To: design team. Subject: kick-off, palm-launched camera drone

A consumer electronics brand wants a ducted mini drone that films its owner. We build it under contract at 1,000,000 a year. Its buyers have never flown: they pick a flight on the craft, let it lift off the palm and take it back there.

Needs:
- Size with guards on: at most 175 x 145 x 55 mm. Ready to fly: at most 150 g.
- 18 minutes of hover on a charge, drawing 35 W. The supply is 7.3 V nominal, shared with the brand's charging dock.
- It holds its place in an 8 m/s wind.
- A flat hand laid on it from above, below or the side must not meet a turning blade.
- It survives backing into a wall at 2 m/s.
- The brand supplies the camera module: a 13 x 12.8 mm board, an 11 mm lens barrel, 15 mm long overall. The picture must be steady, and the view must aim from straight down to 50 degrees above level.
- Power and flight mode are worked on the craft without a phone, and it shows mode and charge.
- The battery is swapped by hand without tools; releasing it takes under 10 N. It also charges in the craft from a USB-C supply of 5 V, 3 A.
- Dry use from 0 to 40 C, with video running.

Cost: 70 dollars ex works, camera module included. That is tight, so every motor and every extra tool has to earn its place.

We have the means of a large contract manufacturer: board assembly lines, machining, plastics, presswork, finishing and test. Our regular suppliers cover castings, composites, extrusions, rubber, magnets, springs, cells, optics and fasteners.

---

**What eighteen minutes asks of the mass**

18 minutes at 35 W is 10.5 Wh. Two lithium-ion cells in series give the 7.3 V, and at 1,435 mAh they hold 2 x 3.65 x 1.435 = 10.5 Wh. They weigh 35 g.

I budget 135 g for the craft, so each of four rotors lifts 0.135 x 9.81 / 4 = 0.33 N. Using the whole 150 g on a larger pack would stretch the flight to about 22 minutes, but hover would then draw some 40 W. The power target therefore settles the pack.

A craft that runs empty falls on whoever is below. The controller therefore lands it by itself once the gauge shows a tenth of the charge left. That is 1.8 minutes of hover, and coming down from 60 m at 1 m/s takes one of them. It leaves 16.2 minutes to fly; the other flight times here are for the whole charge.

Wind adds to the load. At 8 m/s the body's drag is about 0.3 N. Turning the rotors' 0.08 kg/s of air takes another 0.64 N. With the weight of 1.32 N, the resultant is 1.6 N.

For the wall I assume a stop within 5 mm from 2 m/s. That is 400 m/s², or 54 N on the craft and 18 N on a 45 g battery.

**Rotor size against pocket size**

Shaft power for a given lift falls as the rotor grows. With 50.8 mm propellers the four shafts take 25 W in hover. The electronics take about 4 W, which leaves 6 W for losses in motors and bridges.

- A 40 mm rotor shrinks the craft and might save 8 g of shell. Hover still rises to about 40 W, and the flight drops below 16 minutes.
- A 55 mm rotor still fits the brief's length. It saves 2 W, but about 3 g of added shell takes back nearly half of that, and the craft grows by some 8 mm.

So it is 50.8 mm, on centres 89 mm across and 62 mm along. Each rotor runs in a 52.4 mm throat, with 0.8 mm at the blade tips.

**Motors that hang in the airflow**

Hover needs 26,000 rpm and 2.3 mN m a rotor; the motor is rated at 3 mN m. At 38,000 rpm a rotor lifts 0.7 N and needs 4.9 mN m, against a peak of 5. Four rotors then give 2.8 N. The winding makes 7,500 rpm a volt, so top speed takes 5.1 V of the 7.3 V and leaves 2.2 V for resistance.

Direct drive needs no gears. A 1.5 mm shaft runs in two 4 mm ball bearings, and the lower one carries the lift against a shoulder. The base and bell cap are turned in aluminium, since bearing seats, shaft bore and spigot must run true at this speed. The flux ring is steel, cut from tube.

The propellers are moulded in PA6, which fills the thin blades. A blade of about 0.2 g pulls with some 50 N at top speed. Over about 7 mm² at its root, that is 7 MPa.

**One moulding as duct, motor mount and cable tray**

A flat chassis with separate ducts would need four duct pieces and their fixings, and would block part of the outlets. I make the lower duct walls, struts, motor pads and battery bay as one frame. One top shell carries the spine, the nose cheeks and the bell mouths.

Both are PA6, for toughness in knocks, with 0.8 mm walls. The frame is drawn straight. The shell needs only two lifters, for the hollows of its cheeks. Fourteen pins of 1.26 mm press into 1.2 mm holes round the ducts, and four screws close the spine.

The guards are separate, so that the propellers can be reached. The rotor pattern repeats after half a turn, so one guard tool serves both sides. That follows from the cost aim. Each guard has four barbs on the rims, and a middle hook that catches 0.5 mm under a rib.

**Steadying the picture with one motor**

A fixed camera can't look both ahead and straight down. A three-axis gimbal steadies roll and pan too, but needs two more motors and their drivers. The cost aim decides for pitch alone; image processing must correct the rest.

The head hangs in a glass-filled nylon yoke, between a flat motor and an idler bearing. If its 10 g were 1 mm off balance, it would need 0.1 mN m; the motor holds 1 mN m. Moulded lugs stop it at 120 degrees each way. The yoke floats on four silicone dampers under a stamped aluminium bracket.

**A battery that forms the belly**

A hatch over an inner bay would add a door and a second wall. Instead the pack's own case is the rear of the belly. It slides in from behind on six lugs, with 0.2 mm of side play.

The latch lifts 1.3 mm to clear a 0.9 mm hook. A 0.3 mm steel leaf is both its hinge and its spring. Case, lid, latch and tray are flame-retardant PC-ABS, and the lid is welded on.

At full thrust the craft draws 4 x 4 + 1 = 17 A. Three 6 A blades a pole carry 18 A, and two more blades serve the gauge.

**Heat, boards and keys**

The drive board stands on bosses, 2.7 mm over the deck, with the main board 4 mm above it. Processor and radio make 2.8 W under a nickel silver can. A stamped aluminium channel is the can's lid and its heat sink. Louvres in the flanks let air in, and slots in the rear throats let the rotors draw it out, so there is no fan.

Two buttons work switches through foam pads. Six icon lamps, four charge dots and their mark shine through a polycarbonate panel. A downward camera and an infrared pair in the belly help it hold position.

**Where the wires run**

Each motor's three 0.7 mm leads lie in a sleeve under its one wide strut, and are soldered to the drive board. Antenna leads run in the hollow of the rear ducts. The camera's lead leaves through the idler's 3 mm bore, so that it twists on the tilt axis instead of swinging. Camera, tilt, key and sensor leads plug in under the main board's front edge.

**Assembly and service**

1. Build the motors, screw them to the frame and lay their leads.
2. Fit the drive board, main board, heat spreader and satellite receiver.
3. Fit panel, buttons, key board and gimbal in the shell, which lies on its back.
4. Press the frame on, drive four screws and plug the front leads through the open chin.
5. Close the sensor cover, then add propellers, guards and battery.

Guards come off once their catches are eased outward, and each propeller comes off after two screws. The battery's weld makes it a replacement unit.

**Check against the brief**

- Volume: to be tested at line rate. Four million each of turned bases, caps, flux rings and collars a year are the heaviest machining load.
- Size: met, 157 x 130 x 48.5 mm over guards and feet, against 175 x 145 x 55 mm.
- Mass: not yet shown. The 135 g is a budget against 150 g; pieces, boards and wires have to be summed, with the added bars and rings.
- 18 minutes, 35 W, 7.3 V: the 18 minutes are missed, since the landing reserve leaves 16.2; 7.3 V is met. Whether the dock suits the pack's eight-way socket and 8.6 V full charge must be asked of the brand. The shafts' 25 W, 4 W for electronics and an assumed 6 W for losses use up the whole 35 W, so hover power is to be tested, with the closer finger bars described below in place. A larger pack would win back the 1.8 minutes, but it lifts hover above 35 W: the buyer must say which may give.
- Wind: open. The 2.8 N static is a peak; the motors' rated torque holds 1.7 N, only 6% over the estimated 1.6 N. Drag and motor heat have to be worked out, then tested. The motors have only 2% of torque in hand at top speed.
- Flat hand: clear as drawn, but not proven once it presses; the guard's bending has to be worked out against the gap of at least 5 mm. Blades and hub end below 26 mm, and over them the guard's bars start at 31 mm. From below, the motor pad, the lower ring and the duct's edge hold a hand off, and the ducts close the sides. A pushed finger can still pass the 13 mm gap between hoop and inner ring, or the open sector between that ring and the spine. From below, where the palm waits, a slim finger can pass the 9 to 10 mm on either side of the lower ring. Before release the guard therefore needs closer bars over the whole throat, up to the spine, and the frame needs more rings under the rotors, to keep fingers off the blades. Their spacing and stiffness have to be worked out, since a finger must not bend them onto a blade, and so do the lift and hover power they cost. The model still lacks these added bars and rings.
- Wall at 2 m/s: to be tested.
- Camera: the aim is met, with 120 degrees each way against 90 down and 50 up. The 15 mm module fills the 15 mm between back and glass, so the head must be deepened for clearance. When it looks straight down, the sensor cover's edge is 8 mm behind the lens's axis and some 10 mm below its glass, and is likely to clip the wide picture: it stands under 40 degrees off the axis, and the lens sees up to 59. The recess must reach further back. That and steadiness are to be tested.
- Controls and display: met, with two buttons and eleven lamps.
- Battery release: no tools. About 7 N is estimated at the middle of the grip, but nearly 11 N at its rear slot, over the 10 N, so the leaf must be softer. The connector's pull isn't counted yet; both are to be tested.
- USB-C charging: met, with a 5 V, 3 A socket and a charger that gives the pack up to 1.7 A. At 7.3 V that is 12.4 of the 15 W.
- 0 to 40 C: to be tested, above all while it films on the ground with its rotors still. Motors and gimbal have no seals, so dry use is a real limit.
- Cost: not costed against the 70 dollars; every piece and tool has to be priced before release. One gimbal motor and one guard tool serve it.

design.py (build123d, millimetres) builds the pieces and their assembly, and ends with product, the parts list, where each made piece names the folder of its shop programs. Its other words: bodies: what moves as one, the first standing still; joins: how the copies of a body hold; joints: a tree, each at 0 in the pose drawn; after: joints that move first; holds_by: the pair that keeps a setting, or hand, or load; stops: copies that meet at the end of a range; cables: drawn only; order: each copy with the way it comes from, and how far; show: about six seconds of the product at work; comes_out: pulls right out; limbs: a latch, tab or flap that bends as part of its piece; yearly: how many are made in a year; spec: the ratings, loads, sizes and flows of such a product; drives: what moves each axis; tools: tool points with their payload; balances: it walks, flies, swims or balances. Part 1 of 3:

FILE: design.py
"""Palm-sized ducted camera quadcopter: four rotors, a one-axis gimbal and a slide-in battery. The nose points along +y."""
import functools
import math
from bisect import bisect

from build123d import *


# ---------------------------------------------------------------- airframe
ROTOR_X, ROTOR_Y = 44.5, 31
ROTORS = [(-ROTOR_X, ROTOR_Y), (ROTOR_X, ROTOR_Y), (ROTOR_X, -ROTOR_Y), (-ROTOR_X, -ROTOR_Y)]  # front left, front right, rear right, rear left
WALL = 0.8  # frame and top shell
COVER_WALL = 1.0  # pieces of PC-ABS and PC
THROAT_R, RIM_R, WAIST_R = 26.2, 32.1, 2.5
WAIST_ANGLE = math.degrees(math.asin(ROTOR_Y / (RIM_R + WAIST_R)))
WAIST_X = ROTOR_X + (RIM_R + WAIST_R) * math.cos(math.radians(WAIST_ANGLE)) - WAIST_R  # the rim between two ducts
WEB_FRONT, WEB_REAR = 126, -119  # where the webs leave the rims, degrees round the rotor
DUCT_BOTTOM, THROAT_SEAM, RIM_SEAM, DUCT_TOP = 20.5, 23.4, 27, 28.4
FLARE_R, FLARE_DROP = 32.5, 4.4
BELLY = [(DUCT_BOTTOM, 27.4), (21, 28.4), (21.9, 29.5), (23.2, 30.5), (25, 31.5), (RIM_SEAM, RIM_R)]  # z and radius of a duct's underside
BELLY_ROOM = [(DUCT_BOTTOM + WALL, 27.3), (21.7, 28), (22.5, 28.9), (23.7, 29.8), (25.3, 30.7), (RIM_SEAM + 0.2, 31.3)]
# y, height of the crown, half width of the crown, half width under the bevel, depth of the bevel, reach of the blend into the ducts
SPINE = [(-65, 31.2, 8.8, 11, 1, 4), (-59.5, 32.5, 9.2, 11.5, 1.5, 4), (-55, 34.9, 9.8, 12.3, 2.2, 6), (-48, 37.6, 11, 13.7, 2.7, 7),
         (-40, 40.1, 11.8, 14.5, 2.8, 5), (-31, 42.4, 12.2, 14.9, 2.8, 3), (-20, 44.6, 12.4, 15.1, 2.8, 6), (-9, 46.3, 12.5, 15.2, 2.8, 14),
         (0, 47.3, 12.5, 15.2, 2.8, 25), (9, 48, 12.5, 15.2, 2.8, 14), (20, 48.5, 12.5, 15.2, 2.8, 6), (31, 48.4, 12.5, 15.1, 2.8, 3),
         (44, 47.7, 12.3, 14.9, 2.8, 4), (51, 47, 12, 14.7, 2.8, 2), (57, 46, 11.6, 14.3, 2.8, 1.5), (60.5, 44.4, 11.2, 13.9, 2.8, 1.5),
         (65, 39.5, 10.8, 13.4, 2.8, 1.5)]
CROWN_R, FLANK_LEAN = 130, 1.5
BODY_HALF = 16.6
TAIL_CORNER, TAIL_EDGE, TAIL_Y = (17.3, -52.7), (9.3, -58.3), -59.4  # plan of the tail, from the rear web to the middle
NOSE = [(BODY_HALF, 42), (BODY_HALF, 47), (16.4, 53), (15.7, 57.4), (13.8, 60.4), (10.3, 62.7), (5, 63.6), (0, 63.8)]  # plan of the cheeks
NOSE_SEAM, CHIN_Z, CHIN_SLOPE = 51, 20.1, 0.53
CHEEK = [(0, 2.6), (0.5, 1.6), (1.6, 0.85), (3.4, 0.4), (6, 0.12), (9, 0)]  # height above the chin, and inset of the plan
CHEEK_MOUTH = [(46, 18.6), (59.4, 25.7), (61.1, 28.6), (61.7, 34), (61.5, 40.3), (60, 42.8), (56.5, 44.4), (46, 46)]  # y, z: the pocket for the gimbal
CHEEK_FLOOR_X = 15
SLOT_HALF, SLOT_BACK, SLOT_R = 10.25, 44.5, 2.5  # the camera's recess
KEEL_Z, DECK_Z, BAY_HALF, BAY_FRONT, BAY_REAR, DECK_FRONT = 16.2, 18.6, 15.4, 19.2, -50, 27  # the battery bay and its roof
DECK_TOP = DECK_Z + WALL
SKIRT = [(-45, 1), (-31, 3), (-18, 7), (0, 9.5), (18, 7), (31, 3), (43, 1)]  # y, and reach of the blend from the keel into the ducts
DECK_VENTS, DECK_VENT, PLUG_WINDOW = [(5.2, 3.5), (5.2, -12.5)], (7, 13, 1.5), (19.65, 15, 9.5, 0.4)  # its front edge backs the plug
LUGS, LUG_X, LUG_T, LUG_NOSE = [(-46, -32), (-18, -10), (3, 11)], 13.6, 1, (1.5, 0.7, 0.3)  # the battery's rails; nose: length, side and height lost
PACK_STOP = (12.4, 2.4)  # inner edge and length of the blocks that end the rails
PAD_Z, PAD_TOP, PAD_R, PAD_BORE, MOTOR_Z = 10, 15, 6.8, 11, 12
STRUT_ANGLES, STRUT_WIDTH, WIRE_STRUT_WIDTH, STRUT_DEPTH, STRUT_SLOPE, STRUT_END = (0, 120, 240), 3.1, 4.5, 3.2, 0.325, 28.6
WIRE_POCKET_R = 27.4  # where the motor leads enter the duct's hollow
STRUT_RIBS = (11.3, 16.6, 21.8)  # radii of the ribs in a strut's channel
LOWER_RING = (16.05, 17.15, 14.7, 16.4)  # radii and heights
FIN = [(-12, 21.4), (-20, 19.3), (-30, 16.9), (-39, 15.3), (-43, 15.3), (-45.5, 17), (-48.5, 21.4)]  # y, z: lower edge of the fin under each rear duct
VENT_ANGLES, VENT_WIDTH, VENT_Z = range(155, 212, 7), 2.2, 21.7  # the rear rotors draw the cooling air out here
CLIP_ANGLES, CLIP_Z = (53, 118.5), 24  # where the guard's barbs catch, and the catch's height
WAIST_CATCH_X, WAIST_POCKET_Z, WAIST_RIB = 54.2, 23.2, (58.4, 22.7, 0.9)  # the recess between the ducts; tip, underside and half width of the rib in it
WAIST_POST_X, WAIST_POST_TOP, WAIST_BARB, GUARD_FEET = 59.2, 29.8, 0.5, (48.5, 125.2, -59.2)  # the guard's middle hook, its grip under the rib, and the feet round the rotor
DUCT_PIN_ANGLES, DUCT_PIN_R = ((-48, 20, 85, 140), (48, -46, -95)), 29.6  # pins that join the halves of the front and the rear duct
DUCT_PIN_D, DUCT_PIN_Z, DUCT_PIN_PRESS, DUCT_BOSS_D = 1.2, 23.9, 0.06, 2.4
HAND_MARK = (3.3, 8.2, 0.5, 0.25)  # ridges on the anticlockwise propellers and their struts: radius of each, width, height

# ---------------------------------------------------------------- guards and propellers
HOOP_R, INNER_RING_R, BAR, BAR_HEIGHT = 34, 19.1, 1.65, 1.6
DOME_TOP, DOME_R = 35.7, 110
LONG_BAR_X, HUB_X, SPOKE_ANGLES, END_SPOKE_ANGLE, GUARD_WAIST_R = 40.9, 45.6, (50, -61), 120.5, 4.5
KNEE = (LONG_BAR_X, ROTOR_Y + 1)  # where the long bar turns into the end spoke
TABS = [(43, 57.5, 48, 55.5), (113.5, 126.5, 116, 123.5)]  # degrees round the rotor: each clip's span at the hoop, then at its tip
TAB_Z, BARB_R, BARB_SPAN = 22.3, 31.45, 4
NODE_POCKET, RING_RIB = (1.5, 0.6), (0.65, 0.5, 100, 255)  # under two crossings: size, depth; under the ring's free arc: width, depth, from, to
PROP_R, HUB_R, HUB_TOP, PROP_SCREW_R, PROP_SEAT = 25.4, 4.7, 25.6, 2.6, 1.3
# radius, leading and trailing edge across, their heights, thickness: 40.6 mm of pitch
BLADE = [(3.4, 2.1, -2.4, 24.5, 22.6, 1.3), (6, 2.7, -4.7, 24.7, 22.1, 1.2), (9.4, 3.4, -7.2, 24.9, 20.6, 1.1), (12.6, 3.7, -8.3, 24.9, 20.2, 1),
         (16, 3.7, -7.6, 24.8, 20.6, 1), (19, 3.6, -6.3, 24.7, 21.3, 0.95), (22.4, 3.35, -4.7, 24.45, 22.1, 0.9), (25.8, 3.1, -3.05, 24.2, 22.65, 0.85)]
BLADE_EDGE, CAMBER = 0.55, 0.035
BLADE_ANGLES = (6, -2.5, -2, 2)

# ---------------------------------------------------------------- rotor motors: inside; heights from the base's underside
MOUNT_R, MOUNT_ANGLES, M14 = 3.3, (60, 180, 300), 1.4
KEY_R, KEY_D, KEY_H = 3.5, 1.1, 0.9  # a pin on the pad, and its hole in the base, turn the leads toward the wide strut
BASE_D, BASE_T, TUBE_D, STATOR_SEAT_D, STATOR_Z, STATOR_H = 9.4, 1.6, 5.1, 4.8, 3.6, 2.8
SHOULDER_D, SHOULDER = 3.4, (3.3, 4.9)  # between the bearings: the lower one carries the lift against it
TUBE_TOP = STATOR_Z + STATOR_H
SHAFT_D, SHAFT_Z, SHAFT_LENGTH, BEARING_D, BEARING_W, FLANGE_T = 1.5, 0.4, 11, 4, 2, 0.6  # bearings 681X and F681X
LOWER_BEARING_Z, UPPER_BEARING_Z = SHOULDER[0] - BEARING_W, TUBE_TOP + FLANGE_T - BEARING_W
BEARING_SEAT_D = BEARING_D - 0.01  # N7
STATOR_D, AIR_GAP, BELL_D, BELL_BORE, BELL_Z, BELL_SEAM, BELL_TOP = 10.2, 0.2, 13.5, 12.6, 3.3, 8, 9.3
BELL_FLOOR, BELL_RIM, BELL_FLAT_D, BELL_NOSE_D, WINDOW_R, WINDOW_WIDTH, WINDOW_SPAN, WINDOWS = 7.4, 8.3, 9.6, 2.2, 5.3, 1, 34, 6
MAGNET_T, CAP_SEAT_DEPTH = 0.8, 0.7  # the flux ring is thick behind the magnets, and opens to the bell's bore for the cap alone
MAGNET_SEAT_D = STATOR_D + 2 * (AIR_GAP + MAGNET_T)
COLLAR_D, COLLAR_H, LEAD_IN = 2.3, 0.8, 0.1
END_PLAY = 0.02  # the press stops the collar so far short of the inner ring, and its force never reaches the balls
PRESS = 0.015  # on the shaft, which is ground to h4; the bores are held to 0.004
TURNED_PLAY, MOULDED_PLAY = 0.04, 0.1  # on the diameter of a bonded or slip seat
TRUE_FIT = 0.02  # what turns runs true: so tight is the propeller, and so thin is the magnets' glue
CAP_PRESS = 0.05  # of the flux ring on the cap's spigot, both as turned

# ---------------------------------------------------------------- camera and gimbal; the head's sizes are from the tilt axis
TILT_Y, TILT_Z = 52.5, 34
HEAD = [(-7.5, 17.6, 17, 3), (-3.5, 17.5, 16.9, 3.1), (0, 17.4, 16.82, 3.4),  # y, width, height, corner
        (3.5, 17.28, 16.74, 4.8), (6, 17.05, 16.68, 7.4), (7.2, 16.8, 16.64, 8.2)]
BEZEL_D, BEZEL_Y, PETAL_Y, PETAL_HALF, GLASS_D, GLASS_Y, GLASS_T, LENS_D = 16.55, 8.4, 9, 5, 14.4, 7.5, 0.5, 11
BACK_Y, BACK_HALF, BACK_WRAP, GROOVE_PITCH, GROOVE_WIDTH, GROOVE_DEPTH = -9.3, 6.8, -3.7, 2.5, 1.5, 0.8
HEAD_WALL = 1.1
HEAD_SIDE, CAN_D, CAN_X, MOTOR_ARM, TILT_SCREW_Y = 8.8, 14.5, -11.35, (-13.3, -12.3), 3  # the tilt motor, on the left
IDLER_ARM, IDLER_DISC_R, PIVOT_D, PIVOT_BORE, PIVOT_SHANK, IDLER_D, IDLER_X = (9.7, 10.8), 7.4, 4, 3, 4.5, 7, (10.1, 12.1)  # bearing MR74
TILT_RANGE, STOP_LUG = 120, 27  # degrees each way; half the span of the head's stop lug
STOP_PLAY = 0.25  # along the tilt axis, between each stop lug and the piece that passes it
YOKE_WALL, YOKE_HALF_HEIGHT, PLATFORM = (37.8, 38.9), 6.6, (9.8, 12.3, 1)  # platform: half width, rear edge, thickness
DAMPERS, DAMPER_HOLE = [(x, y) for y in (15, 34.6) for x in (7.1, -7.1)], 2.6
DAMPER_LIP, DAMPER_TAIL, DAMPER_BORE = 0.7, (1.9, 2.4), 0.8  # the tail that it is pulled in by: across, and its end beyond the plate
BRACKET_Z, BRACKET_T, BRACKET_SCREW = 37.7, 0.8, (12.3, 29.6)
GIMBAL_WINDOW = (26.3, 7, 18, 1.5)  # in bracket and platform, for the key board's flex: y, width, length, corner
LEAD_CLIP = (IDLER_ARM[1] + 0.4, -10.5, 0.5)  # where the yoke holds the camera's lead, from the tilt axis
CAMERA_PLUG = (5.4, 2.2, 0.8)  # end first, with its lead laid on its back, it passes the pivot's bore
PLUG_GRIP = 0.04  # so much its socket is smaller

# ---------------------------------------------------------------- panel and buttons
PANEL_Y, PANEL_SIZE, PANEL_T, PANEL_FLOOR = 27.3, (20.3, 26.3, 2.8), 1.1, 45.7
BAFFLE, LAMP_WELL_D, DOT_WELL = (23.8, 15.4, 15, 1.5), 2.4, (1.3, 0.9)  # y, width, length, corner; a dot's slot: width, travel
LAMPS = [(x, y) for y in (29.3, 23.9) for x in (-5.5, 0, 5.5)]
CHARGE_DOTS, CHARGE_MARK = [(-5.05 + 2.35 * k, 18.1) for k in range(4)], (4.9, 18.1)
BUTTON_CORNER, LIGHT_HOLE_D = 1.8, 1.3
MODE_BUTTON, POWER_BUTTON = (36.7, 9.6, 4.6, PANEL_FLOOR), (-48.4, 9.8, 5.6, 34.9)  # y, width, length, height of the face that holds it in
BUTTON_PLAY, BUTTON_FLANGE, SWITCH_BODY, SWITCH_HEIGHT, SWITCH_TRAVEL = 0.15, 0.9, 1.2, 1.6, 0.2
BUTTON_PAD_D, BUTTON_PAD_T, BUTTON_GAP = 2, 1, 0.7  # foam between button and switch, squeezed 30%

# ---------------------------------------------------------------- boards
BOARD_T, PILOT_D, CLEAR_D, BOSS_D, SCREW_HEAD = 0.8, 1.1, 1.6, 3, (2.8, 0.5)
DRIVE_Z, MAIN_Z, SENSOR_Z, GAUGE_Z = 22.1, 26.9, 14.6, 9.2
KEY_Z = PANEL_FLOOR - BUTTON_FLANGE - SWITCH_HEIGHT - BOARD_T
MAIN_TOP = MAIN_Z + BOARD_T
SHELL_SCREWS, MAIN_SCREW, DRIVE_SCREWS = [(12.3, 16), (10.3, -48.4)], (12.3, -28), [(11.8, 24.2), (11.8, -21)]
KEY_SCREWS, SENSOR_SCREW, NOSE_SCREW = [(7.7, 36.7), (-7.7, 36.7), (0, 12.4)], (11.6, 28.2), (12.6, 47.7)
DRIVE_OUTLINE = [(14, 26.6), (14, 19.2), (9.2, 19.2), (9.2, 12.8), (14, 12.8), (14, -24), (10, -24), (10, -30.5)]  # right halves
MAIN_OUTLINE = [(14.3, 32.5), (14.3, -51.3), (6.1, -57.85)]
KEY_OUTLINE, SENSOR_OUTLINE, GAUGE_OUTLINE = [(9.7, 39.5), (9.7, 10.2)], [(12.6, 39), (13.6, 38), (13.6, 26)], [(14, 17.7), (14, 9.9)]
MOTOR_PAD_X, MOTOR_PAD_YS = 12.6, (2.1, 6.3, 10.5)
STACK_Y, PLUG_Y, USB_Y = 16, 22.5, -55.5
BLADES, BLADE_PITCH, BLADE_FUNNEL = 8, 1.6, 0.4  # the battery's connector; a slot's mouth catches its blade from so far aside
PROCESSOR_Y, PROCESSOR_SIZE, RADIO_Y, RADIO_SIZE = 3, (10, 1.1), -19, 5
CAN, CAN_T, CAN_GAP, CAN_RELIEF = (9.4, -25, 11.5), 0.2, 4, 0.8  # shield can: half width, rear, front
PAD_T, PAD_GAP = 1, 0.85  # a thermal pad, free and squeezed
CAN_TOP = MAIN_TOP + PROCESSOR_SIZE[1] + PAD_GAP
CAN_WINDOWS = [(PROCESSOR_Y, PROCESSOR_SIZE[0] + 1), (RADIO_Y, RADIO_SIZE + 1)]  # y and size: the pads go in by these after soldering
SPREADER_T, SPREADER_LEG_X, SPREADER_TAB, SPREADER_FOOT_X, SPREADER_BEND = 0.4, 10, 5, 14, 0.4
SPREADER_Z, SPREADER_FIN = CAN_TOP, (12.6, 5.4, 1)  # it is the can's lid; a fin: its outside, its height, its gap to the feet
GNSS_Y, GNSS_PAD, SPEAKER_Y = -11, (14, 5), -37.5
GNSS_SOCKET, ANTENNA_SOCKET, SPEAKER_SOCKET = (0, -37.5), (12, RADIO_Y), (-11.2, -35)  # on the main board: plugged from above, before the shell goes on
NOSE_SOCKETS_Y = 30  # under its front edge, ahead of deck and drive board: plugged from below, before the sensor cover goes on
TILT_SOCKET, KEY_SOCKET, SENSOR_SOCKET, CAMERA_SOCKET = [(x, NOSE_SOCKETS_Y) for x in (-9, -2.8, 3.2, 10)]
KEY_FLEX, SENSOR_FLEX = (0, 16.4), (SENSOR_SOCKET[0], 32.6)  # the sockets at the flexes' other ends

# ---------------------------------------------------------------- sensor cover and battery
BELLY_Z, COVER_HALF, COVER_KNEE, COVER_R = 1.7, 15.8, 25.3, 2.8
SEAT_KNEE, SEAT_FRONT_Z, NOSE_BOSS_Z, COVER_CORNER = 39.5, 23.2, 20.8, 3.25  # where the cover meets the frame; its front corners go round the screws
SENSOR_Y, PLATEAU_Z, PLATEAU, EYE_X, EYE_D, EYE_Z = 34.1, 8.5, (22, 10), 7.1, 6.4, 10.8
FOOT_X, VENT_HEIGHT, LOUVRES = 12.8, 3, [(13, 17.5, 23, 37), (8.6, 17.1, 22.5, 31.5)]  # height, reach, rear and front end
HOOK_X, SILL_Z = (8.6, 12), 3.8
INFRARED_PANE, CAMERA_PANE, LENS_GAP = (7.4, 0.5), (4.4, 0.4), 0.4  # the windows, and the air behind them
PACK_FRONT, PACK_TOP, PACK_HALF = 19, 15, 16.3
PACK = [(BELLY_Z, 2.9, 11), (2.1, 1.6, 9), (3.1, 0.7, 7.4), (5, 0.25, 5.6), (9, 0.1, 3), (PACK_TOP, 0, 0.7)]  # z, inset of the sides, inset of the tail
PACK_ROOM = [(BELLY_Z + COVER_WALL, 2.9, 10.4), (3, 2.2, 9.4), (3.8, 1.6, 8.2), (5.4, 1.25, 6.5), (9.2, 1.1, 4.1), (PACK_TOP + 0.2, 1, 1.7)]
LID_NECK_X, LID_RAIL_X, LID_RAIL_Z = 13.4, 15, 17.4
GROOVE_MOUTH, GROOVE_PLUG, LID_RELIEF = (3, 0.45), 1.4, 0.7  # the grooves' flare and closed end; the bevel that lets the cells swell by 1
LATCH_HALF, SLIT_END, LATCH_REAR, GRIP_FRONT, LATCH_Z, FOOT_BAR = 5.7, 11.3, 8.6, 17.4, 2, (17, -44)
GRIP_Z, GRIP_SLOTS, GRIP_PITCH, GRIP_SLOT = 1.5, 3, 2.7, (9.6, 1.8, 0.8)  # in the latch: width, length, corner
GRIP_DIP = (2.2, 0.25)  # in the ribs between the slots: half width, depth
LID_POST, LID_KEYS = (11.2, 11), [(14.7, 13), (14.7, -30)]
LATCH_GAP, LATCH_FRONT, PACK_FLOOR = LATCH_HALF + 1, PACK_FRONT - 0.3, BELLY_Z + COVER_WALL
HOOK_HALF, HOOK_T, HOOK_DEPTH, LATCH_SWING = LATCH_HALF, 1.5, 0.9, 5  # the swing lifts the hook 1.3
LEAF_T, LEAF_HALF, LEAF_ENDS, LEAF_Z = 0.3, 4, (-2.7, 16.8), LATCH_Z + 0.9  # the latch's spring
CASE_STAKE, LATCH_STAKE, STAKE_D, STAKE_HEAD = (2, 0.3), (2, 14.4), 2.6, (3.6, 0.35)
LATCH_PIVOT = (CASE_STAKE[1] + STAKE_HEAD[0] / 2 + LATCH_REAR) / 2  # the middle of the leaf's free length
LEAF_PRELOAD = 2  # degrees that the leaf is creased there, and flattened again by its seat
BULKHEAD_Y, TRAY_Z, TAB_SLOT, GUSSET_X = (8.7, 9.7), (6.8, 7.8), (9.9, 9, 10.8), 3.5  # the wall ahead of the cells; its slot: half width, foot, top
CUSHION, CUSHION_GAP = (22, 3.4, 1), 0.8  # foam on each cell's front end, and its room
CELL, CELL_Z, CELL_TAB, GAUGE_POST = (27, 54, 5.6), 3.7, (7, 11.6), (11.8, 14)
CELL_FRONT = BULKHEAD_Y[0] - CUSHION_GAP
CELL_Y = CELL_FRONT - CELL[1] / 2
TAPE, LINER, DIE_CORNER = (20, 26, CELL_Z - PACK_FLOOR), (12, 13.4, 0.1), 1

MIN_Z = (Align.CENTER, Align.CENTER, Align.MIN)


# ---------------------------------------------------------------- helpers
def polar(radius, degrees, centre=(0, 0)):
    return centre[0] + radius * math.cos(math.radians(degrees)), centre[1] + radius * math.sin(math.radians(degrees))


def both(*spots):
    """Each spot, and its twin on the left side."""
    return [(side * x, *rest) for x, *rest in spots for side in (1, -1)]


def eased(rows, at):
    """A table's values between its rows, on a smooth curve that never overshoots."""
    k = min(max(bisect([row[0] for row in rows], at) - 1, 0), len(rows) - 2)
    step = rows[k + 1][0] - rows[k][0]
    t, values = (at - rows[k][0]) / step, []
    for c in range(1, len(rows[0])):
        rates = [(b[c] - a[c]) / (b[0] - a[0]) for a, b in zip(rows, rows[1:])]
        p, q = [2 * u * v / (u + v) if u * v > 0 else 0 for u, v in ((rates[max(i - 1, 0)], rates[min(i, len(rates) - 1)]) for i in (k, k + 1))]
        values.append((1 + 2 * t) * (1 - t) ** 2 * rows[k][c] + t * (1 - t) ** 2 * step * p + t * t * (3 - 2 * t) * rows[k + 1][c] + t * t * (t - 1) * step * q)
    return values


def smooth(points):
    return Edge.make_spline([Vector(p) for p in points], parameters=list(range(len(points))))


def outline(*runs):
    """A closed wire through runs of points, each starting where the last ended: one point is a line, two an arc, more a smooth curve."""
    here, edges = runs[-1][-1], []
    for run in runs:
        edges.append(Edge.make_line(here, *run) if len(run) == 1 else Edge.make_three_point_arc(here, *run) if len(run) == 2 else smooth([here, *run]))
        here = run[-1]
    return Wire(edges)


def slab(x, y, z):
    """A block from its ranges."""
    return Solid.make_box(x[1] - x[0], y[1] - y[0], z[1] - z[0], Plane((x[0], y[0], z[0])))


def peg(x, y, z0, z1, d0, d1=None):
    """An upright cylinder or cone, d0 across at z0 and d1 at z1."""
    at = Plane((x, y, z0), z_dir=(0, 0, math.copysign(1, z1 - z0)))
    return Solid.make_cylinder(d0 / 2, abs(z1 - z0), at) if d1 is None else Solid.make_cone(d0 / 2, d1 / 2, abs(z1 - z0), at)


def ring(x, y, z, width, length, radius):
    """A level rounded rectangle."""
    w, l, c, runs = width / 2, length / 2, radius * (1 - math.sqrt(0.5)), []
    for sx, sy in ((1, 1), (-1, 1), (-1, -1), (1, -1)):
        ends = [(x + sx * w, y + sy * (l - radius), z), (x + sx * (w - radius), y + sy * l, z)][::sx * sy]
        runs += [[ends[0]], [(x + sx * (w - c), y + sy * (l - c), z), ends[1]]]
    return outline(*runs)


def pad(x, y, z0, z1, width, length, radius, draft=0):
    """A rounded rectangle at z0, drawn to z1 and narrowing by the draft."""
    inset, foot = abs(z1 - z0) * math.tan(math.radians(draft)), ring(x, y, z0, width, length, radius)
    if not draft:
        return Solid.extrude(Face(foot), (0, 0, z1 - z0))
    return Solid.make_loft([foot, ring(x, y, z1, width - 2 * inset, length - 2 * inset, radius - inset)], ruled=True)


def across(points, x0, x1):
    """A side profile (y, z), drawn from x0 to x1."""
    return Solid.extrude(Face(Wire.make_polygon([(x0, y, z) for y, z in points])), (x1 - x0, 0, 0))


def lengthwise(points, y0, y1):
    """A cross section (x, z), drawn from y0 to y1."""
    return Solid.extrude(Face(Wire.make_polygon([(x, y0, z) for x, z in points])), (0, y1 - y0, 0))


def upright(points, z0, z1):
    """A plan (x, y), drawn from z0 to z1."""
    return Solid.extrude(Face(Wire.make_polygon([(x, y, z0) for x, y in points])), (0, 0, z1 - z0))


def turned(points, start=0, end=360, centre=(0, 0)):
    """A section (r, z), revolved about the upright through centre."""
    face = Face(Wire.make_polygon([(*polar(r, start, centre), z) for r, z in points]))
    return Solid.revolve(face, end - start, Axis((*centre, 0), (0, 0, 1)))


def paired(*shapes):
    """Each shape, and its mirror image on the left side."""
    return [copy for shape in shapes for copy in (shape, shape.mirror(Plane.YZ))]


# ---------------------------------------------------------------- the skin
def duct_height(x, y):
    """Top of the ducts: a bell mouth round each throat, and level between them."""
    deep = [(FLARE_R ** 2 - (x - ROTOR_X) ** 2 - (y - side * ROTOR_Y) ** 2) / (FLARE_R ** 2 - THROAT_R ** 2) for side in (1, -1)]
    return DUCT_TOP - FLARE_DROP * sum(1.12 * s * s / (1 + 0.12 * s * s) for s in deep if s > 0)


def crown_height(x, y):
    return eased(SPINE, y)[0] - x * x / (2 * CROWN_R)


def skin_row(y):
    """Points (x, z) of the right half of the skin at y: crown, bevel, then the flank that blends into the ducts."""
    top, crown, flank, bevel, reach = eased(SPINE, y)
    shoulder = crown_height(crown, y) - bevel
    rise = shoulder - duct_height(flank, y)
    curve = lambda t, a, b, c, d: (1 - t) ** 3 * a + 3 * t * (1 - t) ** 2 * b + 3 * t * t * (1 - t) * c + t ** 3 * d
    row, out, step = [(0, top), (crown, shoulder + bevel), ((crown + flank) / 2 + 0.25, shoulder + bevel / 2 + 0.25)], 0, 0.2
    for _ in range(37):
        low, high = 0, 1
        for _ in range(24):
            t = (low + high) / 2
            low, high = (t, high) if curve(t, 0, 0.85 * FLANK_LEAN, FLANK_LEAN + 0.15 * reach, FLANK_LEAN + reach) < out else (low, t)
        row.append((flank + out, duct_height(flank + out, y) + rise * curve(low, 1, 0.15, 0, 0)))
        out, step = out + step, step * 1.32 / (1 + 0.32 * step / 2.6)
    return row


def skin_section(y, wall):
    """The skin's section at y, or that of the room a wall inside it."""
    row, before, after = skin_row(y), skin_row(y - 0.2), skin_row(y + 0.2)
    moved = []
    for k, (x, z) in enumerate(row):
        here = Vector(x, 0, z)
        back = (here - Vector(row[k - 1][0], 0, row[k - 1][1])).normalized() if k else Vector(1, 0, 0)
        ahead = (Vector(row[k + 1][0], 0, row[k + 1][1]) - here).normalized() if 0 < k < len(row) - 1 else back
        way = (back + ahead).normalized()
        normal = Vector(-way.Z, 0, way.X)
        slope = normal.dot(Vector(after[k][0] - before[k][0], 0, after[k][1] - before[k][1])) / 0.4
        moved.append(Vector(x, y, z) - normal * (wall * math.hypot(1, slope)))
    left, edge = [Vector(-p.X, y, p.Z) for p in moved], moved[-1].X
    bow = lambda a, middle, b: Edge.make_bezier(a, middle * 2 - (a + b) / 2, b)
    foot = Wire.make_polygon([moved[-1], (edge, y, 4), (-edge, y, 4), left[-1]], close=False)
    return Wire([bow(left[1], moved[0], moved[1]), bow(*moved[1:4]), smooth(moved[3:]), *foot.edges(), smooth(left[:2:-1]), bow(*left[3:0:-1])])


@functools.cache
def skin(wall=0):
    """Spine and duct tops as one loft from tail to nose, before the plan is cut out of it."""
    return Solid.make_loft([skin_section(1.6 * k, wall) for k in range(-40, 41)])


def wing_runs(radius, z, root_x):
    """Plan of the right pair of ducts at a rim radius, from the front web's root round to the rear web's."""
    front, rear = (ROTOR_X, ROTOR_Y), (ROTOR_X, -ROTOR_Y)
    waist, notch = WAIST_ANGLE, WAIST_X - (RIM_R - radius)
    root = lambda angle, centre: (root_x, centre[1] + (radius + (ROTOR_X - root_x) * math.cos(math.radians(angle))) / math.sin(math.radians(angle)))
    runs = [[root(WEB_FRONT, front)], [polar(radius, WEB_FRONT, front)],
            [polar(radius, 30, front), polar(radius, -waist, front)],
            [(notch, 0), polar(radius, waist, rear)],
            [polar(radius, -30, rear), polar(radius, WEB_REAR, rear)], [root(WEB_REAR, rear)]]
    return [[(x, y, z) for x, y in run] for run in runs]


def plan(inset, z0, z1):
    """The outline of ducts and tail, set in by inset, from z0 to z1."""
    front = wing_runs(RIM_R - inset, z0, 12)
    rear = wing_runs(RIM_R - inset, z0, TAIL_CORNER[0] - 0.1 * inset)[-1]
    corner = (TAIL_EDGE[0] - 0.35 * inset, TAIL_EDGE[1] + inset, z0)
    runs = [*front[:-1], rear, [corner]]
    ends = [run[-1] for run in runs]
    back = [[(-x, y, z) for x, y, z in (*run[-2::-1], end)] for run, end in zip(runs[:0:-1], ends[-2::-1])]
    return Solid.extrude(Face(outline(*runs, [(0, TAIL_Y + inset, z0), (-corner[0], corner[1], z0)], *back)), (0, 0, z1 - z0))


def chin_height(y):
    return CHIN_Z + CHIN_SLOPE * (y - NOSE_SEAM)


def nose_section(height, inset):
    half = [(x - inset * (x / BODY_HALF) ** 3, y - inset * max(y - NOSE[1][1], 0) / (NOSE[-1][1] - NOSE[1][1])) for x, y in NOSE]
    points = [(x, y, chin_height(y) + height) for x, y in half + [(-x, y) for x, y in half[-2::-1]]]
    return outline(points[1:], [points[0]])


def nose():
    """The cheeks: rounded under their widest line, which climbs with the chin, and drafted above it."""
    under = Solid.make_loft([nose_section(*row) for row in CHEEK])
    return under.fuse(Solid.make_loft([nose_section(*CHEEK[-1]), nose_section(CHEEK[-1][0] + 30, 0.6)], ruled=True))


def over_crown(drop, y0, y1):
    """All that lies above the crown, lowered by drop, from y0 to y1."""
    at = lambda x, y: (x, y, crown_height(x, y) - drop)
    ys = [y0 + (y1 - y0) * k / 7 for k in range(8)]
    return Solid.make_loft([outline([at(0, y), at(12, y)], [(12, y, 56)], [(-12, y, 56)], [at(-12, y)]) for y in ys])


# ---------------------------------------------------------------- top shell
def cheek_pocket(grow=0):
    """The hollow of the right cheek. It opens toward the camera, and its lifter leaves at 45 degrees, inward and forward."""
    def mouth(x):
        shrink = 0.035 * (x - SLOT_HALF) - grow
        return Wire.make_polygon([(x, y - (x - SLOT_HALF) - shrink, z - shrink * math.copysign(1, z - TILT_Z)) for y, z in CHEEK_MOUTH])
    return Solid.make_loft([mouth(SLOT_HALF - 1), mouth(CHEEK_FLOOR_X + grow)], ruled=True)


def button_hole(button, z0, z1):
    y, width, length, _ = button
    return pad(0, y, z0, z1, width + 2 * BUTTON_PLAY, length + 2 * BUTTON_PLAY, BUTTON_CORNER + BUTTON_PLAY)


def shell_bosses():
    """x, y, lower face and depth of the pilot hole of each screw boss."""
    posts = [(*SHELL_SCREWS[0], MAIN_TOP + SPREADER_T, 6), (*SHELL_SCREWS[1], MAIN_TOP, 6), (*BRACKET_SCREW, BRACKET_Z + BRACKET_T, 5)]
    return both(*posts) + [(x, y, KEY_Z + BOARD_T, 3.8) for x, y in KEY_SCREWS]


def duct_pins():
    """Where the right pair of ducts is pinned together, with the rotor that each pin stands by."""
    return [(polar(DUCT_PIN_R, angle, rotor), rotor) for rotor, angles in zip(ROTORS[1:3], DUCT_PIN_ANGLES) for angle in angles]


@functools.cache
def make_top_shell():
    """Spine, cheeks and the ducts' bell mouths: the skin, trimmed to its plan and hollowed."""
    top = 55
    with BuildPart() as bounds:
        add(nose())
        add(slab((-20, 20), (30, NOSE_SEAM), (0, RIM_SEAM)), mode=Mode.SUBTRACT)
        add([plan(0, RIM_SEAM, top), *[peg(x, y, THROAT_SEAM, RIM_SEAM + 2, 2 * (RIM_R - WALL) - 0.3) for x, y in ROTORS]])
        add([peg(x, y, 10, top + 9, 2 * THROAT_R) for x, y in ROTORS], mode=Mode.SUBTRACT)
        add(pad(0, SLOT_BACK + 15, 10, top + 20, 2 * SLOT_HALF, 30, SLOT_R), mode=Mode.SUBTRACT)
    with BuildPart() as room:
        add([plan(WALL, 15, top), lengthwise([(-15.8, 15), (15.8, 15), (15.4, top), (-15.4, top)], 40, NOSE_SEAM), *paired(cheek_pocket())])
        add([peg(x, y, 10, top + 9, 2 * (THROAT_R + WALL)) for x, y in ROTORS], mode=Mode.SUBTRACT)
        # Bosses, their webs, the floor under the panel and the power button's collar
        add([peg(x, y, z, top + 1, BOSS_D, BOSS_D + 0.02 * (top - z)) for x, y, z, _ in shell_bosses()], mode=Mode.SUBTRACT)
        for x, y, z, _ in shell_bosses()[:6:2]:
            add(paired(across([(y - 0.35, z + 1.5), (y + 0.35, z + 1.5), (y + 0.6, top + 1), (y - 0.6, top + 1)], x, 17.3)), mode=Mode.SUBTRACT)
        add(pad(0, PANEL_Y, PANEL_FLOOR, top + 1, PANEL_SIZE[0] + 1.8, PANEL_SIZE[1] + 1.8, PANEL_SIZE[2] + 0.9, -1), mode=Mode.SUBTRACT)
        add(pad(0, POWER_BUTTON[0], POWER_BUTTON[3], top + 1, POWER_BUTTON[1] + 2, POWER_BUTTON[2] + 2, 2.8, -1), mode=Mode.SUBTRACT)
        # The pins that are pressed into the frame's ducts
        pin_r = (DUCT_PIN_D + DUCT_PIN_PRESS) / 2
        pin = turned([(0, DUCT_PIN_Z), (pin_r - 0.2, DUCT_PIN_Z), (pin_r, DUCT_PIN_Z + 0.35), (pin_r, DUCT_TOP), (0, DUCT_TOP)])
        add([pin.translate((x, y, 0)) for x, y in both(*[spot for spot, _ in duct_pins()])], mode=Mode.SUBTRACT)
    with BuildPart() as recess:
        add(pad(0, PANEL_Y, 44, top, PANEL_SIZE[0] + 0.3, PANEL_SIZE[1] + 0.3, PANEL_SIZE[2] + 0.15))
        add(over_crown(PANEL_T, 12, 43), mode=Mode.INTERSECT)
        add([button_hole(MODE_BUTTON, 44, top - 1), button_hole(POWER_BUTTON, 34, top - 1)])
        add([peg(x, y, 44, top - 1, LIGHT_HOLE_D) for x, y in (*LAMPS, *CHARGE_DOTS, CHARGE_MARK)])  # light holes
        add([peg(x, y, z - 1, z + depth, PILOT_D + 0.03, PILOT_D - 0.03) for x, y, z, depth in shell_bosses()])
    with BuildPart() as shell:
        add(skin() & bounds.part)
        add([skin(WALL) & room.part, recess.part], mode=Mode.SUBTRACT)
    return shell.part


def make_panel():
    """The translucent panel; its icons are etched through paint, and left off."""
    with BuildPart() as panel:
        with BuildSketch(Plane.XY.offset(44)):
            with Locations((0, PANEL_Y)):
                RectangleRounded(*PANEL_SIZE)
        extrude(amount=6)
        add(over_crown(PANEL_T, 12, 43), mode=Mode.INTERSECT)
        add([over_crown(0, 12, 43), button_hole(MODE_BUTTON, 43, 51)], mode=Mode.SUBTRACT)
        for spots, width, length in ((LAMPS, 1.25, 1.2), (CHARGE_DOTS, 1.05, 1), ([CHARGE_MARK], 1.9, 1)):
            for x, y in spots:
                add(pad(x, y, crown_height(x, y) - 0.1, 51, width, length, length / 2 - 0.02), mode=Mode.SUBTRACT)
    return panel.part


def button(sizes, switch_top):
    """A cap flush with the crown, a flange that keeps it in, and a stem or pocket for its pad."""
    y, width, length, seat = sizes
    with BuildPart() as cap:
        with BuildSketch(Plane.XY.offset(seat)):
            with Locations((0, y)):
                RectangleRounded(width, length, BUTTON_CORNER)
        extrude(amount=5)
        add(over_crown(0, y - 5, y + 5), mode=Mode.SUBTRACT)
        with BuildSketch(Plane.XY.offset(seat)):
            with Locations((0, y)):
                RectangleRounded(width + 1.4, length + 1.4, 2.4)
        extrude(amount=-BUTTON_FLANGE)
        with BuildSketch(Plane.XY.offset(seat - BUTTON_FLANGE)):  # cored out
            with Locations(*both((2.45, y))):
                RectangleRounded(2.7, length - 2, 0.7)
        extrude(amount=crown_height(4, y - length / 2 + 1) - 1.1 - seat + BUTTON_FLANGE, mode=Mode.SUBTRACT)
        if switch_top + BUTTON_GAP < seat - BUTTON_FLANGE:
            add(peg(0, y, switch_top + BUTTON_GAP, seat - BUTTON_FLANGE, BUTTON_PAD_D - 0.1, BUTTON_PAD_D + 0.1))
        else:
            add(pad(0, y, switch_top + BUTTON_GAP, switch_top - 1, 4, 3.4, 0.4), mode=Mode.SUBTRACT)
    return cap.part


def make_mode_button():
    return button(MODE_BUTTON, KEY_Z + BOARD_T + SWITCH_HEIGHT)


def make_power_button():
    return button(POWER_BUTTON, MAIN_TOP + SWITCH_HEIGHT)


def make_button_pad():
    """Holds its button up, and takes up the tolerances between it and the switch."""
    return disc(BUTTON_PAD_D, BUTTON_PAD_T)


def make_light_baffle():
    with BuildPart() as baffle:
        with BuildSketch():
            with Locations((0, BAFFLE[0])):
                RectangleRounded(*BAFFLE[1:])
            with Locations(*LAMPS):
                Circle(LAMP_WELL_D / 2, mode=Mode.SUBTRACT)
            with Locations(*CHARGE_DOTS, CHARGE_MARK):
                SlotCenterToCenter(DOT_WELL[1], DOT_WELL[0], rotation=90, mode=Mode.SUBTRACT)
        extrude(amount=PANEL_FLOOR - KEY_Z - BOARD_T)
    return baffle.part


# ---------------------------------------------------------------- frame
def wing(rows):
    """The underside of the right pair of ducts, or the room in it."""
    return Solid.make_loft([outline(*wing_runs(radius, z, 12)) for z, radius in rows])


def keel(inset, z0, z1):
    """The middle of the frame, from the tail to the cheeks; it narrows downward."""
    def section(z):
        d = inset + 0.05 * (RIM_SEAM - z)
        slope = (TAIL_CORNER[1] - TAIL_EDGE[1]) / (TAIL_CORNER[0] - TAIL_EDGE[0])
        half, edge = BODY_HALF - inset - 0.02 * (RIM_SEAM - z), (TAIL_EDGE[0] - 0.35 * d, TAIL_EDGE[1] + d)
        corner, front = edge[1] + slope * (half - edge[0]), NOSE_SEAM + 3 * bool(inset)
        return outline([(half, front, z)], [(half, corner, z)], [(*edge, z)], [(0, TAIL_Y + d, z), (-edge[0], edge[1], z)], [(-half, corner, z)], [(-half, front, z)])
    return Solid.make_loft([section(z0), section(z1)], ruled=True)


def skirt(wall):
    """The blend from the keel's right side into the ducts, or the room over it."""
    def section(y):
        reach, side, high = eased(SKIRT, y)[0], BODY_HALF - 0.5 - 1.2 * wall, DUCT_BOTTOM + wall + 0.25
        low, root = KEEL_Z + 0.3 + wall, side - 2
        bend = Edge.make_bezier((side, y, low), (side + 0.22 * reach + 0.2, y, high - 0.7), (side + reach + 0.8, y, high))
        rest = Wire.make_polygon([bend @ 1, (side + reach + 0.8, y, high + 0.3), (root, y, high + 0.3), (root, y, low), bend @ 0], close=False)
        return Wire([bend, *rest.edges()])
    return Solid.make_loft([section(SKIRT[0][0] + (SKIRT[-1][0] - SKIRT[0][0]) * k / 11) for k in range(12)])


def strut_top(radius):
    return PAD_TOP + STRUT_SLOPE * (radius - PAD_R)


def tunnel(width, drop, depth, r0, r1, draft=0.03):
    """A round-topped bar along x that climbs as the struts do, its crown lowered by drop."""
    top, half = strut_top(r0) - drop, width / 2
    spring, foot = top - 0.75 * half, top - depth
    inset = draft * (spring - foot)
    wire = outline([(r0, half, foot)], [(r0, half - inset, spring)], [(r0, 0, top), (r0, inset - half, spring)], [(r0, -half, foot)])
    return Solid.extrude(Face(wire), (r1 - r0, 0, STRUT_SLOPE * (r1 - r0)))


def strut(angle):
    """One strut with its foot in the duct, and the channel under it."""
    wide = angle == STRUT_ANGLES[2]
    width, end = (WIRE_STRUT_WIDTH, WIRE_POCKET_R) if wide else (STRUT_WIDTH, STRUT_END)
    low = lambda r: strut_top(r) - STRUT_DEPTH
    root, toe, heel = THROAT_R - 0.15, end - 0.6 * (not wide), end + 0.5 * (not wide)
    foot = lengthwise([(root, low(root)), (toe, low(toe)), (heel, 21.8), (THROAT_R + 0.3, 21.8), (root, 21.4)], -width / 2, width / 2)
    body = tunnel(width, 0, STRUT_DEPTH, PAD_R - 1.1, root).fuse(foot)
    if wide:
        channel = tunnel(width - 1.6, WALL, 6, PAD_BORE / 2 - 0.4, WIRE_POCKET_R).fuse(slab((PAD_BORE / 2 - 0.4, PAD_R + 0.1), (-1.3, 1.3), (12.6, 16)))
    else:
        ribs = [slab((r - 0.35, r + 0.35), (-2, 2), (low(r) + 0.3, 25)) for r in STRUT_RIBS]
        channel = tunnel(width - 1.5, WALL, 6, PAD_R + 0.1, THROAT_R - 0.2).cut(*ribs)
    return body.rotate(Axis.Z, angle), channel.rotate(Axis.Z, angle)


def wire_pocket(wall):
    """The blister under the duct where the motor leads go in, or the room in it."""
    def section(r, bottom):
        half = WIRE_STRUT_WIDTH / 2 + 0.05 - wall
        spring, top = bottom + wall + 1.2, 22.6 + wall
        return outline([(r, half + 0.06, top)], [(r, -half - 0.06, top)], [(r, -half, spring)], [(r, 0, bottom + wall), (r, half, spring)])
    return Solid.make_loft([section(WIRE_POCKET_R, 17.6), section(33.6, 20.7)], ruled=True).rotate(Axis.Z, STRUT_ANGLES[2])

def motor_cage():
    """Pad, struts and lower ring of the front right duct about its own axis: what is added, and what is cut away."""
    inner, outer, low, high = LOWER_RING
    with BuildPart() as cage:
        with BuildSketch(Plane.XZ):
            with BuildLine():
                Polyline((4.8, PAD_Z), (0, PAD_Z), (0, PAD_TOP), (PAD_R - 0.08, PAD_TOP), (PAD_R, MOTOR_Z + 0.2))
                ThreePointArc((PAD_R, MOTOR_Z + 0.2), (6.1, 10.85), (4.8, PAD_Z))
            make_face()
            with Locations(((inner + outer) / 2, (low + high) / 2)):
                RectangleRounded(outer - inner, high - low, 0.45)
        revolve(axis=Axis.Z)
        add([*[strut(angle)[0] for angle in STRUT_ANGLES], wire_pocket(0)])
    key = peg(*polar(KEY_R, STRUT_ANGLES[2]), MOTOR_Z - 0.1, MOTOR_Z + KEY_H, KEY_D - MOULDED_PLAY, KEY_D - 0.3)
    notch = upright([(MOUNT_R, -1.45), (PAD_R, -2.3), (PAD_R, 2.3), (MOUNT_R, 1.45)], 9, PAD_Z + 0.45)  # each screw's recess runs out at the rim
    pilot, bore = BASE_D / 2 + 0.06, PAD_BORE / 2
    seat = turned([(0, MOTOR_Z), (pilot, MOTOR_Z), (pilot + 0.04, MOTOR_Z + 0.3), (bore, MOTOR_Z + 0.3), (bore + 0.06, PAD_TOP + 1), (0, PAD_TOP + 1)])
    spots = [polar(MOUNT_R, angle) for angle in MOUNT_ANGLES]
    screws = [hole for spot in spots for hole in (peg(*spot, 9, PAD_Z + 0.6, SCREW_HEAD[0] + 0.3), peg(*spot, 9.5, 13, CLEAR_D))]
    return cage.part, [seat - key, *screws, *[notch.rotate(Axis.Z, angle) for angle in MOUNT_ANGLES], *[strut(angle)[1] for angle in STRUT_ANGLES], wire_pocket(WALL)]


def front_and_rear(*shapes):
    """Shapes drawn about the axis of the front right duct, put there and mirrored into the rear one."""
    placed = [shape.translate((ROTOR_X, ROTOR_Y, 0)) for shape in shapes]
    return placed + [shape.mirror(Plane.XZ) for shape in placed]


def fin(wall):
    """The fin under the rear right duct, or the room in it for the antenna."""
    section = [(26.75 + wall, 23), (27 + wall, 14), (29.1 - wall, 14), (29.9 - wall, 20), (31.1 - wall, 24.6), (29, 24.6)]
    curve = Edge.make_spline([Vector(60, y - wall * 0.25 * (y + 34) / 12, z + wall * (1.1 if y > -44 else 1.6)) for y, z in FIN])
    side = Face(Wire([curve, *Wire.make_polygon([curve @ 1, curve @ 1 + Vector(0, -0.3, 6), curve @ 0 + Vector(0, 0.3, 6), curve @ 0], close=False).edges()]))
    return turned(section, -60, 60, ROTORS[2]) & Solid.extrude(side, (20, 0, 0))


def seat_profile(low):
    """Side profile of all that lies under the seam between the sensor cover and the frame."""
    return [(BAY_FRONT - 1, low), (BAY_FRONT - 1, KEEL_Z), (SEAT_KNEE, KEEL_Z), (NOSE_SEAM, SEAT_FRONT_Z), (NOSE_SEAM + 5, SEAT_FRONT_Z), (NOSE_SEAM + 5, low)]


def throat_wall(wall):
    """A duct's throat, which flares at its outlet, grown by a wall."""
    return turned([(0, 9), (27.1 + wall / 2, 9), (26.8 + wall, DUCT_BOTTOM - 0.1), (26.35 + wall, 20.8), (THROAT_R + wall, 21.4), (THROAT_R + wall, 30), (0, 30)])


def lug_windows(bottom):
    """The openings in the deck over the right lugs."""
    return [slab((LUG_X - 0.4, BAY_HALF), (rear - 0.3, front + 0.3), (bottom, 20)) for rear, front in LUGS]


def usb_notch():
    """Takes the USB Type-C receptacle."""
    return slab((-4.7, 4.7), (-62, -57), (MAIN_Z - 3.4, 28))


def duct_room():
    """The hollow of the right pair of ducts, which the leads run in."""
    with BuildPart() as room:
        add([wing(BELLY_ROOM), skirt(WALL) & slab((0, 40), (-60, 60), (DECK_TOP, 30)), fin(WALL)])
        add(front_and_rear(throat_wall(WALL)), mode=Mode.SUBTRACT)
        add(slab((WAIST_CATCH_X - WALL, 60), (-2.3, 2.3), (18, WAIST_POCKET_Z + WALL)), mode=Mode.SUBTRACT)
        # Sockets for the top shell's pins; their tops slope as the bell mouths do
        slope = [(DUCT_PIN_R - 2, 20), (DUCT_PIN_R + 2, 20), (DUCT_PIN_R + 2, RIM_SEAM + 0.1), (DUCT_PIN_R - 2, RIM_SEAM - 2.7)]
        sockets = [peg(*spot, 21, RIM_SEAM, DUCT_BOSS_D + 0.1, DUCT_BOSS_D) & turned(slope, centre=rotor) for spot, rotor in duct_pins()]
        add(sockets, mode=Mode.SUBTRACT)
    return room.part


def throat_seams():
    """Room for the top shell's throats on the right side."""
    return [peg(x, y, THROAT_SEAM, 30, 2 * (THROAT_R + WALL) + 0.4) for x, y in ROTORS[1:3]]


def waist_rib():
    """The catch for the guard's middle hook; its edge is the ramp that spreads the hook."""
    tip, under, half = WAIST_RIB
    root, rim = WAIST_CATCH_X - 0.2, WAIST_X + 0.2
    return lengthwise([(root, under), (tip, under), (tip, under + 0.5), (rim, RIM_SEAM), (rim - 0.6, RIM_SEAM), (root, WAIST_POCKET_Z + 0.2)], -half, half)


def hand_mark():
    """The ridge across the front right motor's wide strut."""
    _, radius, width, height = HAND_MARK
    ridge = pad(radius, 0, strut_top(radius) - 0.6, strut_top(radius) + height, width, 2.2, width / 2 - 0.05)
    return ridge.rotate(Axis.Z, STRUT_ANGLES[2]).translate((*ROTORS[1], 0))


def ducts(room):
    """The lower half of the right pair of ducts, with motor cages, catches for the guard and the rear throat's vents."""
    cage, cage_holes = motor_cage()
    catch = [(30, CLIP_Z), (RIM_R - 0.1, CLIP_Z), (RIM_R - 0.02, RIM_SEAM - 0.4), (31.4, RIM_SEAM - 0.4)]
    catches = [turned(catch, angle - 3.2, angle + 3.2) for angle in CLIP_ANGLES]
    waist_catch = slab((WAIST_CATCH_X, 60), (-1.5, 1.5), (18, WAIST_POCKET_Z))
    pin_holes = [peg(*spot, DUCT_PIN_Z - 0.15, RIM_SEAM, DUCT_PIN_D) for spot, _ in duct_pins()]
    vent = slab((THROAT_R - 1, THROAT_R + WALL + 0.3), (-VENT_WIDTH / 2, VENT_WIDTH / 2), (VENT_Z, 25))
    with BuildPart() as side:
        add([wing(BELLY), skirt(0), fin(0), *front_and_rear(*catches)])
        add([*front_and_rear(throat_wall(0)), *throat_seams()], mode=Mode.SUBTRACT)
        add(front_and_rear(cage))
        add(waist_catch, mode=Mode.SUBTRACT)
        add(waist_rib())
        add([room, *front_and_rear(*cage_holes)], mode=Mode.SUBTRACT)
        add(pin_holes, mode=Mode.SUBTRACT)
        add([vent.rotate(Axis.Z, angle).translate((*ROTORS[2], 0)) for angle in VENT_ANGLES], mode=Mode.SUBTRACT)
    return side.part


def nose_corner(start, play, top):
    """What lies outside the sensor cover's right front corner, from start beyond its screw."""
    x, y = NOSE_SCREW
    return slab((x + start, 17), (y + start, NOSE_SEAM), (15, top)) - peg(x, y, 14, top + 1, 2 * (COVER_CORNER + play))


def battery_lug(rear, front):
    """One of the right lugs that the battery hangs on."""
    root, low, high, (length, side, lost) = BAY_HALF + 0.3, KEEL_Z, KEEL_Z + LUG_T, LUG_NOSE
    top_view = upright([(root, rear), (LUG_X + side, rear), (LUG_X, rear + length), (LUG_X, front), (root, front)], low - 1, high + 1)
    return top_view & across([(rear, low + lost), (rear + length, low), (front, low), (front, high), (rear + length, high), (rear, high - lost)], LUG_X - 1, root)


@functools.cache
def make_frame():
    room, (nose_x, nose_y) = duct_room(), NOSE_SCREW
    with BuildPart() as frame:
        add(keel(0, KEEL_Z, RIM_SEAM))
        add(paired(room, *throat_seams()), mode=Mode.SUBTRACT)
        add(paired(ducts(room)))
        # The room over the deck, the battery bay under it, and the seat of the sensor cover
        add([keel(WALL, DECK_TOP, RIM_SEAM + 1),
             slab((-BAY_HALF, BAY_HALF), (-62, 55), (10, DECK_Z)),
             slab((-20, 20), (-62, BAY_REAR), (10, DECK_Z)),
             slab((-BAY_HALF, BAY_HALF), (DECK_FRONT, 55), (10, 22)),
             across(seat_profile(10), -BODY_HALF - 0.1, BODY_HALF + 0.1)], mode=Mode.SUBTRACT)
        # Lugs and bosses
        nose_web = slab((nose_x, 16.1), (nose_y - 1.2, nose_y + 1.2), (SEAT_FRONT_Z - 1.2, NOSE_BOSS_Z + 3.4))
        pack_stop = slab((PACK_STOP[0], BAY_HALF + 0.3), (PACK_FRONT + 0.05, PACK_FRONT + PACK_STOP[1]), (KEEL_Z + 0.2, DECK_Z + 0.3))
        add(paired(*[battery_lug(*lug) for lug in LUGS], pack_stop, nose_web, peg(nose_x, nose_y, NOSE_BOSS_Z, NOSE_BOSS_Z + 3.6, BOSS_D + 0.3, BOSS_D + 0.2)))
        add([*paired(nose_corner(1.5, 0.08, NOSE_BOSS_Z + 3.4) & cover_body(0)), hand_mark(), hand_mark().rotate(Axis.Z, 180)])
        add([peg(x, y, DECK_Z + 0.3, MAIN_Z, 5.1, 4.6) for x, y in both(*SHELL_SCREWS)])
        board_bosses = both((*MAIN_SCREW, MAIN_Z), *[(*spot, DRIVE_Z) for spot in DRIVE_SCREWS])
        add([peg(x, y, DECK_Z + 0.3, z, BOSS_D + 0.04 * (z - DECK_Z), BOSS_D) for x, y, z in board_bosses])
        # Counterbores and pilot holes
        counterbore = lambda x, y: (peg(x, y, DECK_Z - 0.2, MAIN_Z - 1.2, 3.5, 3.15), peg(x, y, 24, 28, CLEAR_D))
        add([hole for spot in both(*SHELL_SCREWS) for hole in counterbore(*spot)], mode=Mode.SUBTRACT)
        pilots = both((*MAIN_SCREW, MAIN_Z + 1, MAIN_Z - 5),
                      (*NOSE_SCREW, NOSE_BOSS_Z + 4, NOSE_BOSS_Z - 1),
                      *[(*spot, DRIVE_Z + 1, DECK_Z - 0.2) for spot in DRIVE_SCREWS])
        add([peg(x, y, z0, z1, PILOT_D + 0.03, PILOT_D - 0.03) for x, y, z0, z1 in pilots], mode=Mode.SUBTRACT)
        # Openings in the deck, for the cover's hooks, the cooling air and the battery's plug
        through = DECK_Z - 0.2, 20
        hook_window = slab((HOOK_X[0] - 0.2, HOOK_X[1] + 0.2), (BAY_FRONT - 0.05, BAY_FRONT + 2.1), through)
        windows = paired(*lug_windows(through[0]), hook_window, *[pad(x, y, *through, *DECK_VENT) for x, y in DECK_VENTS])
        add([*windows, pad(0, PLUG_WINDOW[0], *through, *PLUG_WINDOW[1:]), usb_notch()], mode=Mode.SUBTRACT)
    return frame.part


# ---------------------------------------------------------------- guard and propellers
def dome_height(radius):
    return DOME_TOP - DOME_R + math.sqrt(DOME_R ** 2 - radius ** 2)


def dome(drop):
    """All under the shallow cap, lowered by drop, that the front half of the guard lies on."""
    section = outline([(0, 0, 15)], [(45, 0, 15)], [(45, 0, dome_height(45) - drop)], [(20, 0, dome_height(20) - drop), (0, 0, DOME_TOP - drop)])
    return Solid.revolve(Face(section), 360, Axis.Z).rotate(Axis.Z, 170).translate((*ROTORS[1], 0))


def barb_sector(section, angle):
    return turned(section, angle - BARB_SPAN / 2, angle + BARB_SPAN / 2, ROTORS[1])


def wedge(first, second):
    """Corners of the gap between two bars, each (a point on it, its heading), the second anticlockwise from the first."""
    (a, u), (b, v) = [(polar(BAR / 2, heading + turn, point), polar(1, heading)) for (point, heading), turn in ((first, 90), (second, -90))]
    t = ((b[0] - a[0]) * v[1] - (b[1] - a[1]) * v[0]) / (u[0] * v[1] - u[1] * v[0])
    apex, spread = (a[0] + t * u[0], a[1] + t * u[1]), (second[1] - first[1]) % 360
    return [apex, polar(70, first[1], apex), polar(70, first[1] + spread / 2, apex), polar(70, second[1], apex)]


def corners(sketch):
    """The vertices of a sketch at which its outline has a kink."""
    heading = lambda edge, v: edge.tangent_at(0 if (edge @ 0 - Vector(v)).length < 1e-4 else 1)
    meeting = lambda v: [heading(e, v) for e in sketch.edges() if min((e @ t - Vector(v)).length for t in (0, 1)) < 1e-4]
    return [v for v in sketch.vertices() if len(ways := meeting(v)) == 2 and ways[0].cross(ways[1]).length > 0.05]


def guard_plan():
    """Hoop, inner ring and spokes of the guard's front half."""
    centre = ROTORS[1]
    bars = [(KNEE, -90), *[((HUB_X, ROTOR_Y), angle) for angle in SPOKE_ANGLES[::-1]], (KNEE, END_SPOKE_ANGLE)]
    gaps = [wedge(first, second) for first, second in zip(bars, bars[1:] + bars[:1])]
    reach = lambda v: math.hypot(v.X - centre[0], v.Y - centre[1])
    windows = []
    for gap, hub_r in zip(gaps, (2.4, 2.6, 3.8, 5)):
        with BuildSketch() as inner:
            with Locations(centre):
                Circle(INNER_RING_R - BAR)
            Polygon(*gap, align=None, mode=Mode.INTERSECT)
            fillet([v for v in corners(inner) if reach(v) > 15], 1.3)
            fillet([v for v in inner.vertices() if math.dist((v.X, v.Y), gap[0]) < 0.01], hub_r)
        windows.append(inner.sketch)
    for k, gap in enumerate(gaps[:3]):
        with BuildSketch() as outer:
            Polygon(*gap, align=None)
            with Locations(centre):
                Circle(INNER_RING_R, mode=Mode.SUBTRACT)
                if k:
                    Circle(HOOP_R - BAR + 0.05, mode=Mode.INTERSECT)
            if not k:
                Polygon((30, BAR / 2), (70, BAR / 2), (70, 30), (30, 30), align=None, mode=Mode.INTERSECT)
            fillet([v for v in corners(outer) if reach(v) > 25], 2.4)
            fillet([v for v in corners(outer) if reach(v) < INNER_RING_R + 0.01], 1.4)
        windows.append(outer.sketch)
    with BuildSketch() as web:
        with Locations(*ROTORS[1:3]):
            Circle(HOOP_R)
        fillet([v for v in corners(web) if abs(v.Y) < 1 and v.X > ROTOR_X], GUARD_WAIST_R)
        Polygon(*gaps[3], align=None, mode=Mode.SUBTRACT)
        with Locations(centre):
            Circle(INNER_RING_R)
        Polygon((0, 0), (90, 0), (90, 70), (0, 70), align=None, mode=Mode.INTERSECT)
        fillet([v for v in corners(web) if abs(reach(v) - INNER_RING_R) < 0.01], 1.6)
        fillet([v for v in corners(web) if reach(v) > HOOP_R - 0.01 and v.X < 30], 0.7)
        add(windows, mode=Mode.SUBTRACT)
    return web.sketch
